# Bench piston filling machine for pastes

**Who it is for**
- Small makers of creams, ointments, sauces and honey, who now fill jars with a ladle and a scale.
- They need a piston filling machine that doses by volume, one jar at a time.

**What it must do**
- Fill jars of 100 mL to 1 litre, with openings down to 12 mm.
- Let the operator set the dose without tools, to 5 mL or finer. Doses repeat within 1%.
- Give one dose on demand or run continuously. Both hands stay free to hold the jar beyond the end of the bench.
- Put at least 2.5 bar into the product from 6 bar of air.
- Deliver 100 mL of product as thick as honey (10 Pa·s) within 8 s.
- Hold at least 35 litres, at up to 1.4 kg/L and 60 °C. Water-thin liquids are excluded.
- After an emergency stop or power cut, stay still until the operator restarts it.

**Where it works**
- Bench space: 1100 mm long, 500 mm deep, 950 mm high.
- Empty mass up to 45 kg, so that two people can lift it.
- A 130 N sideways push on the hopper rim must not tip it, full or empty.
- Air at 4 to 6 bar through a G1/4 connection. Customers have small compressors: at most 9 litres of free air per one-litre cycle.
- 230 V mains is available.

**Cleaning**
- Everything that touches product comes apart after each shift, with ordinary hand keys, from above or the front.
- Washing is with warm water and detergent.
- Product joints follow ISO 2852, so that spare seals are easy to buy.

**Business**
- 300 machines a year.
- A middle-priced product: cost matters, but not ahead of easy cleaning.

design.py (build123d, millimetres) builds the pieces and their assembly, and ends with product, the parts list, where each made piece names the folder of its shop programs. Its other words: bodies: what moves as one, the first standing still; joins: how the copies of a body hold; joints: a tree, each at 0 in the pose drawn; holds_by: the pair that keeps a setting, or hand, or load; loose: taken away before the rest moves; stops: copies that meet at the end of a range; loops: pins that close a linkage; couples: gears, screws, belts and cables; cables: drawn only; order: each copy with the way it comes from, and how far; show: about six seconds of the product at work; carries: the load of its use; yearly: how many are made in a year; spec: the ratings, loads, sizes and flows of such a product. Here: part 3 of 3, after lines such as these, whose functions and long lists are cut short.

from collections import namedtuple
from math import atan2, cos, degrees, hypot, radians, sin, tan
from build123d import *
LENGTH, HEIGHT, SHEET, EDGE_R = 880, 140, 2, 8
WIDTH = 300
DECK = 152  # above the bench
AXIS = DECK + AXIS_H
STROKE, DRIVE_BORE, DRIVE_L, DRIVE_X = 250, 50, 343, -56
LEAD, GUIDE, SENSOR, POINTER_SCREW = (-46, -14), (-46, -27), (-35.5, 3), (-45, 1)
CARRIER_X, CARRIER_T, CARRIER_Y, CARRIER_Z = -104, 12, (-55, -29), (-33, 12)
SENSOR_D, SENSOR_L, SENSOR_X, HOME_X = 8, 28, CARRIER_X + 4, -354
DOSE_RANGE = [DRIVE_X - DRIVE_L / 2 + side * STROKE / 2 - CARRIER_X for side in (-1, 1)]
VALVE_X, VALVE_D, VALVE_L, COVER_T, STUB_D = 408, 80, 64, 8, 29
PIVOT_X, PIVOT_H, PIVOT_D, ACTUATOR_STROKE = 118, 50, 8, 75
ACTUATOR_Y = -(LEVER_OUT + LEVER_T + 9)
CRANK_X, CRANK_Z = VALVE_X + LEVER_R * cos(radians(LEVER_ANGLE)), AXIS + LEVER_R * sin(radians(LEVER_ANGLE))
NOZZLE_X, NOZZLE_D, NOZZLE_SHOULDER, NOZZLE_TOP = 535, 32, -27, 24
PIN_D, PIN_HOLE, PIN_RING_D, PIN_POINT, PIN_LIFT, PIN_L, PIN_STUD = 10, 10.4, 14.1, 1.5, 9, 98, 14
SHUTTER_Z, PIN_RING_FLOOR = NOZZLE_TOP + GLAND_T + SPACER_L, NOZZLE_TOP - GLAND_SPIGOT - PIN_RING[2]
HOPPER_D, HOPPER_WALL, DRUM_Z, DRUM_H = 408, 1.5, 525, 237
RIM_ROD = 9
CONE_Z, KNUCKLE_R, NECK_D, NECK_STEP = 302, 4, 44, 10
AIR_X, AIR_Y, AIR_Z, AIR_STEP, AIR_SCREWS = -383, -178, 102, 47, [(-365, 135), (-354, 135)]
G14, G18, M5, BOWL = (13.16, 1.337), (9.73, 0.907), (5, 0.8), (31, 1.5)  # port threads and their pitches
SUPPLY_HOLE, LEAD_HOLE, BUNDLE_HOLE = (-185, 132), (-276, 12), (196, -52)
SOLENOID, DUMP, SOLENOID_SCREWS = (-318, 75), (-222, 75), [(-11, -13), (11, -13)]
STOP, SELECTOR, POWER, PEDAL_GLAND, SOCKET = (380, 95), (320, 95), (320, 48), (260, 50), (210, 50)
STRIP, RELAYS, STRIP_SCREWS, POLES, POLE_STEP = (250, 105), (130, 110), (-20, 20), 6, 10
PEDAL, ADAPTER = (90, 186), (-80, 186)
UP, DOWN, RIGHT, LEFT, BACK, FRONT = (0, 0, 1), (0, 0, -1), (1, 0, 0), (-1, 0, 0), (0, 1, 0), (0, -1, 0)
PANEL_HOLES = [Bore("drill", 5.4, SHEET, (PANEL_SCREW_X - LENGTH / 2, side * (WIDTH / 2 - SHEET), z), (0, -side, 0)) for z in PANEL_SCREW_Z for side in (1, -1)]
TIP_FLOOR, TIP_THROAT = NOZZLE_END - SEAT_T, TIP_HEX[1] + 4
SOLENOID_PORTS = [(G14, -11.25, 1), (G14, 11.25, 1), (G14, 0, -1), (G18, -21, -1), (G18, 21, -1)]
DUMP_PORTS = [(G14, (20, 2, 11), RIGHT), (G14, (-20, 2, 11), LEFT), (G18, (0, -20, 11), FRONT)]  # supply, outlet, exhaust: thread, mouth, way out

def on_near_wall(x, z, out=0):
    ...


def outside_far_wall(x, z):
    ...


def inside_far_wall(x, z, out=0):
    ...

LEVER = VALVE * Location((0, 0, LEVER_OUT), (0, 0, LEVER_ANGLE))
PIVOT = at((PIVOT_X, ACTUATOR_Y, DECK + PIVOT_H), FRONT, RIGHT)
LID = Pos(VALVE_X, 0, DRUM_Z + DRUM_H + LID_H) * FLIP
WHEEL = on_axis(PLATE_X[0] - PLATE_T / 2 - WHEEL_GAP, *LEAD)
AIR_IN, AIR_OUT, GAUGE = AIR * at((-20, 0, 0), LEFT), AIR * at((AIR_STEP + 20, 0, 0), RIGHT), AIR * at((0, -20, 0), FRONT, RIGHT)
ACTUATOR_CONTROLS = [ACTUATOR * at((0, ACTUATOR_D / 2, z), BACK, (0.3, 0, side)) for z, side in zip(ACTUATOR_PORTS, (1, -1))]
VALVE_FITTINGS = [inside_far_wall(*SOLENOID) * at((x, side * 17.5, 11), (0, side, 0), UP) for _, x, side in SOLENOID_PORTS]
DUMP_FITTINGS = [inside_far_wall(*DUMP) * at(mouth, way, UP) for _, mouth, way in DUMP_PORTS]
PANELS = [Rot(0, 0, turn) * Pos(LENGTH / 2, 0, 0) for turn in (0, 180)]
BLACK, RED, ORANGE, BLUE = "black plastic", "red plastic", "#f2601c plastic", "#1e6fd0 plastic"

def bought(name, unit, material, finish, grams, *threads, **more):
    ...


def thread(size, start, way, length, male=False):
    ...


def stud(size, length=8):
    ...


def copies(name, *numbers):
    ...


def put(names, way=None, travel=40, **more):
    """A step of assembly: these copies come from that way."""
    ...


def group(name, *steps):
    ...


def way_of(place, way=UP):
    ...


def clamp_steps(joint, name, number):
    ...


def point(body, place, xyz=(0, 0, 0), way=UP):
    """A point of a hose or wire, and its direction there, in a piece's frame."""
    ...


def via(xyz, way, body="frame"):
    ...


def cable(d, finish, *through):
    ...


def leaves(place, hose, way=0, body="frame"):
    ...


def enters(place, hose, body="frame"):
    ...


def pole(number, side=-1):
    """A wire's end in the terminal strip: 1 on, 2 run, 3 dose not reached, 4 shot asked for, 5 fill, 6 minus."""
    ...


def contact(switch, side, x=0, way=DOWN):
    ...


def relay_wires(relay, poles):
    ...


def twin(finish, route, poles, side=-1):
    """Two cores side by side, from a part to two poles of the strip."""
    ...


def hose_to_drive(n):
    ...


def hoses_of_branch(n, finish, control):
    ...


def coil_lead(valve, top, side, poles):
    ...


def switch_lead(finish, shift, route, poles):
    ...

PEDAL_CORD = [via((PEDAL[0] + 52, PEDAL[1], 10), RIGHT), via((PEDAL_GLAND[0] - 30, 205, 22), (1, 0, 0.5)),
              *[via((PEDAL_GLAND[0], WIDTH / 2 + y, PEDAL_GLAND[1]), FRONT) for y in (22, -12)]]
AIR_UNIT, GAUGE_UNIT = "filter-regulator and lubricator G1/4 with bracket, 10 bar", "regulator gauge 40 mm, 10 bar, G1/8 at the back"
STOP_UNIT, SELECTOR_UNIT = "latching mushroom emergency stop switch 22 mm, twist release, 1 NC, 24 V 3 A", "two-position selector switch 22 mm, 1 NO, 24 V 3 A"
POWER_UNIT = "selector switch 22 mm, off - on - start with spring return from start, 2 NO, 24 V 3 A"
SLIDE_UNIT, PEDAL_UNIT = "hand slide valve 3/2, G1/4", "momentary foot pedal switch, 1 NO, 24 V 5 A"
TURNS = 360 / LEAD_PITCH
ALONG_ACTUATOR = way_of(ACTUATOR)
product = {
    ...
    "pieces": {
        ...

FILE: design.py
        **bought("Coupling plug", "quick coupling plug G1/4", "brass", "nickel", 18, stud(G14)),
        **bought("Slide valve body", SLIDE_UNIT, "brass", "nickel", 55, stud(G14), thread(G14, (0, 0, 48), DOWN, 9)),
        **bought("Slide valve sleeve", SLIDE_UNIT, "aluminium", "#1478d2 paint", 22),
        **bought("Air unit body", AIR_UNIT, "aluminium", "black paint", 380, thread(G14, (-20, 0, 0), RIGHT, 10), thread(G14, (AIR_STEP + 20, 0, 0), LEFT, 10), thread(G18, (0, -20, 0), BACK, 10),
                 *[thread(BOWL, (x, 0, -18), UP, 8) for x in (0, AIR_STEP)], thread((10, 1), (AIR_STEP, 0, 23), DOWN, 6)),
        **bought("Filter bowl", AIR_UNIT, "PC", "clear", 18, thread(BOWL, (0, 0, 0), UP, 8, True)),
        **bought("Lubricator bowl", AIR_UNIT, "PC", "clear", 16, thread(BOWL, (0, 0, 8), DOWN, 17, True)),

        **bought("Bowl ring", AIR_UNIT, "aluminium", "aluminium", 6, thread(BOWL, (0, 0, 0), DOWN, 9)), **bought("Sight dome", AIR_UNIT, "PC", "light grey plastic", 3, stud((10, 1), 6)),
        **bought("Gauge case", GAUGE_UNIT, "mild steel S235", "black paint", 70, stud(G18)),
        **bought("Gauge dial", GAUGE_UNIT, "aluminium", "white paint", 1.5), **bought("Gauge hand", GAUGE_UNIT, "aluminium", "black paint", 0.2),
        **bought("Solenoid valve", "pneumatic solenoid valve 5/2, G1/4, 24 V DC 3 W, spring return, with surge suppression", "aluminium", "aluminium", 220,
                 *[thread(port, (x, side * 17.5, 11), (0, -side, 0), 10) for port, x, side in SOLENOID_PORTS]),
        **bought("Dump valve", "soft-start and exhaust solenoid valve 3/2, G1/4, 24 V DC 3 W, closed at rest, with surge suppression", "aluminium", "aluminium", 180,
                 *[thread(port, mouth, -Vector(way), 10) for port, mouth, way in DUMP_PORTS]),
        **bought("Relay module", "relay module, two relays 24 V DC 0.5 W with diodes, 1 NO 5 A each, screw terminals", "PA6", "grey plastic", 45),
        **bought("Power supply", "short-circuit-proof plug-in power supply 230 V to 24 V, 12 W, DC plug 5.5 x 2.1", "ABS V0", BLACK, 85),
        **bought("Home switch", "reed switch 24 V 0.5 A with tie-rod clip", "PA6", "light grey plastic", 15),
        **bought("Dose switch", "reed switch 24 V 0.5 A, round, 8 mm, 1 NC, opens at 1.5 mT", "PA6", "dark grey plastic", 6),
        **bought("Emergency stop collar", STOP_UNIT, "PA6", "yellow plastic", 14, stud((22, 1.5), 13)),
        **bought("Emergency stop head", STOP_UNIT, "PA6", "red plastic", 14),
        **bought("Emergency stop contacts", STOP_UNIT, "PA6", "grey plastic", 22, thread((22, 1.5), (0, 0, -SHEET), DOWN, 12)),
        **bought("Power switch collar", POWER_UNIT, "PA6", BLACK, 12, stud((22, 1.5), 13)),
        **bought("Power switch handle", POWER_UNIT, "PA6", "green plastic", 7),
        **bought("Power switch contacts", POWER_UNIT, "PA6", "grey plastic", 33, thread((22, 1.5), (0, 0, -SHEET), DOWN, 12)),
        **bought("Selector collar", SELECTOR_UNIT, "PA6", BLACK, 12, stud((22, 1.5), 13)),
        **bought("Selector handle", SELECTOR_UNIT, "PA6", BLACK, 7),
        **bought("Selector contacts", SELECTOR_UNIT, "PA6", "grey plastic", 22, thread((22, 1.5), (0, 0, -SHEET), DOWN, 12)),
        **bought("Terminal strip", "screw terminal strip, 6 poles at 10 mm, 24 V 10 A", "PA6", "white plastic", 23),
        **bought("Pedal base", PEDAL_UNIT, "ABS", BLACK, 76), **bought("Pedal tread", PEDAL_UNIT, "ABS", "grey plastic", 25),
    },
    "bodies": {
        "frame": ["Housing-1"],
        "piston": ["Drive cylinder rod-1", "Rod nut-1", "Rod extension-1", "Piston-1", *copies("Piston O-ring", 2)],
        "plug": ["Valve plug-1", *copies("Plug O-ring", 2), "Valve lever-1", "Pinch screw-1", "Stem washer-1", "Stem screw-1", *copies("Crank washer", 2), "Rod end ball-1", "Crank screw-1"],
        "actuator": ["Actuator body-1", *copies("Actuator throttle stem", 2), *copies("Actuator throttle body", 2)],
        "actuator rod": ["Actuator rod-1", "Actuator nut-1", "Rod end-1"],
        "pin": ["Nozzle cylinder rod-1", "Pin nut-1", "Nozzle pin-1"],
        "handwheel": ["Lead screw-1", *copies("Stop sleeve", 2), "Handwheel-1", "Wheel set screw-1"],
        "carrier": ["Switch carrier-1", "Pointer-1", "Pointer screw-1", "Dose switch-1", "Switch set screw-1"],
        "lid": ["Lid-1", "Lid knob-1", "Knob screw-1"],
        "stop button": ["Emergency stop head-1"], "selector": ["Selector handle-1"], "power switch": ["Power switch handle-1"], "pedal": ["Pedal tread-1"],
    },
    "joins": [
        *[[f"Clinch nut-{n + 1}", f"End panel-{n // 4 + 1}", "press"] for n in range(8)], *[[nut, "Stiffener-1", "press"] for nut in copies("Deck nut", 2)],
        *[[f"Rear bush-{n}", "Rear plate-1", "press"] for n in (1, 2)], ["Front bush-1", "Front plate-1", "press"],
        *[[f"Stem bush-{n}", f"Valve cover-{n}", "press"] for n in (1, 2)], ["Pin bush-1", "Nozzle gland-1", "press"],
        *[[sleeve, "Lead screw-1", "glue"] for sleeve in copies("Stop sleeve", 2)],  # threadlocker, once the end play is set
        ["Home switch-1", "Drive cylinder tube-1", "clamp"], ["Gauge hand-1", "Gauge case-1", "press"],
        *[[name, "Housing-1", "snap"] for name in (*copies("Grommet", 4), "Large grommet-1")],  # folded into their holes by hand
        *[[f"Barrel strap-{n}", "Barrel tube-1", "clamp"] for n in (1, 2)],
        ["Stiffener-1", "Housing-1", "weld"],  # spot welds
        # TIG butt welds, right through the wall under purge gas; the valve's passages are reamed through them afterwards
        ["Barrel tube-1", "Barrel nose-1", "weld"], ["Nozzle inlet-1", "Nozzle body-1", "weld"],
        *[[port, "Valve body-1", "weld"] for port in ("Barrel port-1", "Hopper port-1", "Outlet port-1")],
        ["Hopper neck-1", "Hopper bowl-1", "weld"], ["Hopper drum-1", "Hopper bowl-1", "weld"], ["Hopper rim-1", "Hopper drum-1", "weld"],
        *[[jaw, end, "clamp"] for jaw, ends in (("Large clamp jaw-1", ("Barrel nose-1", "Barrel port-1")), ("Clamp jaw-1", ("Hopper neck-1", "Hopper port-1")),
                                                ("Clamp jaw-2", ("Nozzle inlet-1", "Outlet port-1"))) for end in ends],
    ],
    "joints": [
        {"name": "stroke", "type": "slide", "on": "frame", "moves": "piston", "at": [DRIVE_X, 0, AXIS], "axis": list(RIGHT), "range": [0, STROKE]},
        # Plug and actuator have no stops of their own: the actuator's two ends give them 91 and 6 degrees
        {"name": "valve", "type": "hinge", "on": "frame", "moves": "plug", "at": [VALVE_X, 0, AXIS], "axis": list(BACK)},
        {"name": "swing", "type": "hinge", "on": "frame", "moves": "actuator", "at": list(PIVOT.position), "axis": list(BACK)},
        {"name": "push", "type": "slide", "on": "actuator", "moves": "actuator rod", "at": list(PIVOT.position), "axis": list(ALONG_ACTUATOR), "range": [0, ACTUATOR_STROKE], "holds_by": "load"},
        {"name": "shut-off", "type": "slide", "on": "frame", "moves": "pin", "at": [NOZZLE_X, 0, AXIS + SHUTTER_Z], "axis": list(DOWN), "range": [0, PIN_LIFT], "holds_by": "load"},
        {"name": "handwheel", "type": "hinge", "on": "frame", "moves": "handwheel", "at": list(WHEEL.position), "axis": list(LEFT),
         "range": [x * TURNS for x in DOSE_RANGE], "holds_by": ["Friction screw-1", "Lead screw-1"]},
        {"name": "dose", "type": "slide", "on": "frame", "moves": "carrier", "at": [CARRIER_X, LEAD[0], AXIS + LEAD[1]], "axis": list(RIGHT), "range": list(DOSE_RANGE)},
        {"name": "lid", "type": "slide", "on": "frame", "moves": "lid", "at": list(LID.position), "axis": list(UP), "range": [0, 60], "loose": True},
        {"name": "stop", "type": "slide", "on": "frame", "moves": "stop button", "at": list(outside_far_wall(*STOP).position), "axis": list(FRONT), "range": [0, 5]},
        {"name": "mode", "type": "hinge", "on": "frame", "moves": "selector", "at": list(outside_far_wall(*SELECTOR).position), "axis": list(BACK), "range": [0, 90]},
        {"name": "power", "type": "hinge", "on": "frame", "moves": "power switch", "at": list(outside_far_wall(*POWER).position), "axis": list(FRONT), "range": [-45, 45]},
        {"name": "pedal", "type": "hinge", "on": "frame", "moves": "pedal", "at": [PEDAL[0] + 33, PEDAL[1], 20], "axis": list(FRONT), "range": [0, 6.5]},
    ],
    "stops": [
        {"joint": "stroke", "at": 0, "between": ["Drive cylinder rod-1", "Drive cylinder caps-1"]},
        {"joint": "stroke", "at": STROKE, "between": ["Drive cylinder rod-1", "Drive cylinder caps-1"]},
        {"joint": "push", "at": 0, "between": ["Actuator rod-1", "Actuator body-1"]},
        {"joint": "push", "at": ACTUATOR_STROKE, "between": ["Actuator rod-1", "Actuator body-1"]},
        {"joint": "shut-off", "at": 0, "between": ["Nozzle cylinder rod-1", "Nozzle cylinder body-1"]},
        {"joint": "shut-off", "at": PIN_LIFT, "between": ["Nozzle pin-1", "Nozzle seat-1"]},
        *[{"joint": "dose", "at": x, "between": ["Switch carrier-1", sleeve]} for x, sleeve in zip(DOSE_RANGE, copies("Stop sleeve", 2))],
    ],
    "loops": [{"between": ["actuator rod", "plug"], "at": [CRANK_X, ACTUATOR_Y, CRANK_Z], "axis": list(BACK)}],
    "couples": [{"follows": "dose", "drive": "handwheel", "ratio": 1 / TURNS, "between": ["Switch carrier-1", "Lead screw-1"]}],
    "cables": [
        # Air: blue fills, orange draws
        cable(10, ORANGE, point("frame", AIR_OUT, (0, 0, 10)), via((-230, AIR_Y - 2, 112), (1, 0, 0.3)), point("frame", on_near_wall(*SUPPLY_HOLE), (0, 0, 2), DOWN),
              via((-187, -110, 108), (-0.1, 1, -0.6)), via((-196, 0, 78), BACK), enters(DUMP_FITTINGS[0], 10)),
        cable(10, ORANGE, leaves(DUMP_FITTINGS[1], 10), via((-285, 62, 60), (-1, 0, -0.4)), enters(VALVE_FITTINGS[2], 10)),
        hose_to_drive(0), hose_to_drive(1), *hoses_of_branch(0, BLUE, 1), *hoses_of_branch(1, ORANGE, 0),
        # 24 V from the short-circuit-proof plug-in supply, through the emergency stop to both contacts of the power switch
        cable(3.6, BLACK, via((ADAPTER[0] + 36, ADAPTER[1], 15), RIGHT), *[via((PEDAL[0] + x, 226, 2), RIGHT) for x in (-60, 50)], via((SOCKET[0] - 20, 215, 25), (1, -0.5, 0.8)), via((SOCKET[0], WIDTH / 2 + 2, SOCKET[1]), FRONT)),
        cable(1.6, RED, point("frame", inside_far_wall(*SOCKET), (1.5, 0, 11)), via((270, 84, 72), RIGHT), via((350, 84, 72), RIGHT), contact(STOP, -1, way=UP)),
        *[cable(1.6, RED, contact(STOP, 1), via((350, 78, 85), (-1, 0, -1)), contact(POWER, 1, x, UP)) for x in (-5, 5)],
        *[cable(1.6, RED, contact(POWER, -1, x), via((280, 92, 58 + x), (-1, 0, 1)), pole(number)) for x, number in ((-5, 1), (5, 2))],
        cable(1.6, "blue plastic", point("frame", inside_far_wall(*SOCKET), (-1.5, 0, 11)), via((240, 118, 68), RIGHT), pole(6)),
        # "Start" pulls in the run relay, which holds itself and the dump valve: after a stop or a power cut nothing moves until the next start
        *relay_wires(0, (1, 2, 2, 6)), *coil_lead(DUMP, (0, 47), 1, (2, 6)),
        # With the piston at home, pedal or selector pulls in the fill relay, which holds itself and the 5/2 valve until the dose switch opens
        *relay_wires(1, (3, 5, 5, 6)), *coil_lead(SOLENOID, (-62, 40), -1, (5, 6)),
        *[cable(1.6, BLACK, contact(SELECTOR, side), via((290, 95, STRIP[1] + side * 11 - 6), LEFT), pole(number, side)) for side, number in ((-1, 3), (1, 4))],
        cable(6, BLACK, *PEDAL_CORD), *twin(BLACK, PEDAL_CORD, (3, 4)),  # the gland grips the sheath; the cord is 2 m long and the pedal lies on the floor
        *switch_lead("grey plastic", -2, [via((HOME_X + 13.5, 16, AXIS + 31), RIGHT), via((LEAD_HOLE[0] - 10, 36, AXIS + 26), (1, 0.4, -0.4)), via((LEAD_HOLE[0], 33, AXIS - 30), (0, -0.5, -1))], (4, 5)),
        *switch_lead(BLACK, 2, [via((SENSOR_X - SENSOR_L / 2, SENSOR[0], AXIS + SENSOR[1]), LEFT, "carrier"), via((CARRIER_X - 30, SENSOR[0], AXIS - 34), (-0.5, 0, -1), "carrier"),
                                via((-200, -10, DECK + 6), LEFT)], (2, 3)),
    ],
    "order": [
        put("Housing"),
        group("stiffener", put("Stiffener"), put(copies("Deck nut", 2), DOWN, 10)), put("@stiffener", DOWN, 160),
        put([*copies("Grommet", 3), "Large grommet"], UP), put("Grommet-4", FRONT),
        *[group(f"panel {n + 1}", put(f"End panel-{n + 1}"), *[put(f"Clinch nut-{4 * n + k + 1}", way_of(PANELS[n], hole.way), 10) for k, hole in enumerate(PANEL_HOLES)],
                *[put(copies(name, 2 * n + 1, 2 * n + 2), way, 20) for name, way in (("Foot", DOWN), ("Foot screw", DOWN), ("Foot nut", UP))]) for n in (0, 1)],
        group("valve unit", put("Solenoid valve"), put("Double elbow-1", UP), put("Double elbow-2", UP), put(copies("Silencer", 2), DOWN), put("Supply elbow", DOWN)),
        group("dump unit", put("Dump valve"), put("Supply elbow-2", RIGHT), put("Supply elbow-3", LEFT), put("Silencer-3", DOWN)),
        put("@valve unit", DOWN, 160), put("@dump unit", DOWN, 160), put(copies("Solenoid screw", 4), BACK), put(copies("Solenoid nut", 4), FRONT),
        put(["Terminal strip", "Relay module"], path=[[0, -5, 0], [0, 0, -140]]), put(copies("Strip screw", 4), BACK), put(copies("Strip nut", 4), FRONT),
        *[step for unit, head in (("Emergency stop", "head"), ("Selector", "handle"), ("Power switch", "handle"))
          for step in (put([f"{unit} collar", f"{unit} {head}"], BACK), put(f"{unit} contacts", FRONT))],
        put(["Supply socket", "Cable gland"], BACK), put(["Socket nut", "Cable gland nut"], FRONT),
        put("@panel 1", RIGHT, 60), put("@panel 2", LEFT, 60),
        put(copies("Panel screw", 4), FRONT), put(copies("Panel screw", 5, 6, 7, 8), BACK),
        group("carrier", put("Switch carrier"), put("Pointer", LEFT), put("Pointer screw", LEFT), put("Dose switch", RIGHT), put("Switch set screw", UP)),
        group("dose screw", put("Lead screw"), put("Stop sleeve-1", RIGHT, 370), put("@carrier", RIGHT, 100), put("Stop sleeve-2", RIGHT, 60)),
        group("rear plate", put("Rear plate"), put("Rear bush-1", RIGHT), put("Rear bush-2", LEFT)),
        group("front plate", put("Front plate"), put("Front bush", LEFT)),
        group("piston", put("Piston"), put("Piston O-ring-1", LEFT), put("Piston O-ring-2", RIGHT)),
        group("drive", put(["Drive cylinder caps", "Drive cylinder tube", "Drive cylinder rod"]), put("@front plate", RIGHT, 80), put(copies("Cylinder screw", 5, 6, 7, 8), RIGHT),
              put("@dose screw", path=[[-20, 0, 0], [0, -60, 0]]), put("@rear plate", LEFT, 60), put(copies("Cylinder screw", 4), LEFT),
              put("Guide rod", LEFT, 380), put([*copies("Guide set screw", 2), "Friction screw"], FRONT), put("Handwheel", LEFT), put("Wheel set screw", UP),
              *[put([f"Drive throttle stem-{n}", f"Drive throttle body-{n}"], UP) for n in (1, 2)], put("Home switch", UP), put("Rod nut", RIGHT), put("Rod extension", RIGHT),
              put("@piston", FRONT, 80)),

        put("@drive", UP, 100), put("Barrel saddle-1", path=[[60, 0, 0], [0, 0, 100]]), put("Barrel saddle-2", UP, 100), put(copies("Deck screw", 8), DOWN, 160),
        group("barrel", put("Barrel tube"), put("Barrel nose", RIGHT)),
        group("pump", put("Valve body"), put("Barrel port", LEFT), put("Hopper port", UP), put("Outlet port", RIGHT),
              group("plug", put("Valve plug"), put("Plug O-ring-1", FRONT, 60), put("Plug O-ring-2", BACK)), put("@plug", FRONT, 90),
              *[group(f"cover {n}", put(f"Valve cover-{n}"), put([f"Stem bush-{n}", f"Cover O-ring-{n}"], way)) for n, way in ((1, BACK), (2, FRONT))],
              *[put(names, way, 60) for n, way in ((1, FRONT), (2, BACK)) for names in (f"@cover {n}", copies("Cover screw", 3 * n - 2, 3 * n - 1, 3 * n))],
              put("Valve lever", FRONT), put("Stem washer", FRONT), put("Stem screw", FRONT), put("Pinch screw", way_of(LEVER, FRONT)),
              put("Valve block", DOWN), put(copies("Valve screw", 2), DOWN), put("Barrel gasket", LEFT), put("@barrel", LEFT), *clamp_steps(0, "Large clamp", 1)),
        # For washing, the pump comes off the same way: all its screws are reached from above with a hexagon key
        put("@pump", path=[[60, 0, 0], [0, 0, 120]]), put(copies("Block screw", 2), UP, 100),
        put(copies("Barrel strap", 2), UP, 60), put(copies("Strap screw", 4), UP, 60),
        put(copies("Y branch", 2), UP, 100), put("Hinge bracket", UP, 100), put(copies("Bracket screw", 2), UP), put(copies("Bracket nut", 2), DOWN),
        group("actuator", put(["Actuator body", "Actuator rod"]), put("Actuator nut", ALONG_ACTUATOR), put(["Rod end", "Rod end ball"], ALONG_ACTUATOR),
              *[put([f"Actuator throttle stem-{n}", f"Actuator throttle body-{n}"], way_of(ACTUATOR_CONTROLS[0])) for n in (1, 2)]),
        put("Crank washer", FRONT), put("@actuator", UP, 50), put("Crank washer-2", FRONT), put("Crank screw", FRONT), put("Hinge pin", FRONT), put(copies("Hinge clip", 2), LEFT, 12),
        group("shutter", put(["Nozzle cylinder body", "Nozzle cylinder rod"]), group("pin", put("Nozzle pin"), put("Pin nut", UP)), put("@pin", DOWN), put(copies("Nozzle elbow", 2), FRONT)),
        group("nozzle", put("Nozzle body"), put("Nozzle inlet", LEFT), put("Pin O-ring", UP), put("Nozzle gland", UP), put("Pin bush", UP), put(copies("Gland screw", 2), UP), put(copies("Nozzle post", 2), UP),
              put("@shutter", UP, 120), put(copies("Post screw", 2), UP, 60), put("Nozzle seat", DOWN), put("Nozzle tip", DOWN)),
        put("Outlet gasket", RIGHT), put("@nozzle", RIGHT), *clamp_steps(2, "Clamp", 2),

        group("hopper", put("Hopper bowl"), put("Hopper neck", DOWN), put("Hopper drum", UP), put("Hopper rim", UP)),
        put("Hopper gasket", UP), put("@hopper", UP, 100), *clamp_steps(1, "Clamp", 1),
        group("lid", put("Lid"), put("Lid knob", UP), put("Knob screw", DOWN)), put("@lid", UP),
        group("air unit", put(["Air unit body", "Filter bowl", "Lubricator bowl", "Bowl ring", "Sight dome"]), put(["Gauge case", "Gauge dial", "Gauge hand"], FRONT),
              put(["Slide valve body", "Slide valve sleeve"], LEFT), put("Coupling plug", LEFT), put("Supply fitting", RIGHT)),
        put("@air unit", FRONT), put(copies("Air unit screw", 2), FRONT, 80), put(copies("Air unit nut", 2), path=[[0, 20, 0], [30, 0, 0], [0, 0, -140]]),
        put(["Pedal base", "Pedal tread"], BACK, 80), put("Power supply", BACK, 80), put(copies("Cable tie", 3), in_place="tied"),
    ],
    "show": [  # the actuator's throttles stand wide open and the drive's nearly shut, so that the plug has turned before the piston is under way
        {"move": {"stroke": STROKE}, "seconds": 2.5},
        {"move": {"push": ACTUATOR_STROKE, "shut-off": PIN_LIFT}, "seconds": 0.2},
        {"move": {"stroke": 0}, "seconds": 2},
        {"move": {"handwheel": -2880}, "seconds": 1.2},
        {"move": {"pedal": 6.5}, "seconds": 0.3},
        {"move": {"push": 0, "shut-off": 0, "pedal": 0}, "seconds": 0.2},
    ],
    "carries": [{"on": ["Hopper bowl-1"], "newtons": 550}],  # 40 L of honey
    "spec": {
        "size": [1093, None, 825], "volts": 24, "watts": 7,
        "mates": [["Slide valve body-1", "G1/4"]],
        "loads": [{"in": "Barrel tube-1", "bar": 2.9}, {"joint": "handwheel", "newton_metres": 2.5},
                  # A push on the full hopper, which tips at 170 N; empty and not bolted down, the machine tips at 65 N
                  {"on": "Hopper rim-1", "newtons": 130, "way": list(BACK), "at": [VALVE_X, -HOPPER_D / 2 - RIM_ROD, DRUM_Z + DRUM_H - RIM_ROD / 2]}],
        "work": [{"drive": "stroke", "by": "fluid", "out": "stroke", "travel": STROKE, "newtons": 1046, "rated": 1178},
                 {"drive": "push", "by": "fluid", "out": "valve", "travel": 90, "newtons": 4000, "rated": 295},
                 {"drive": "handwheel", "by": "hand", "out": "dose", "travel": STROKE, "newtons": 5}],
        "flows": [
            {"of": "paste", "bar": 2.9, "in": [200, 0, AXIS], "out": [NOZZLE_X - 25, 0, AXIS], "open": {"push": 0}, "shut": {"push": ACTUATOR_STROKE}, "bore": 19},
            {"of": "paste", "bar": 2.9, "in": [NOZZLE_X - 25, 0, AXIS], "out": [NOZZLE_X, 0, AXIS + TIP_FLOOR - 5], "open": {"shut-off": 0}, "shut": {"shut-off": PIN_LIFT}, "bore": 5},
            {"of": "paste", "bar": 0.1, "in": [VALVE_X, 0, CONE_Z - 5], "out": [200, 0, AXIS], "open": {"push": ACTUATOR_STROKE}, "shut": {"push": 0}, "bore": 24},
        ],
    },
}
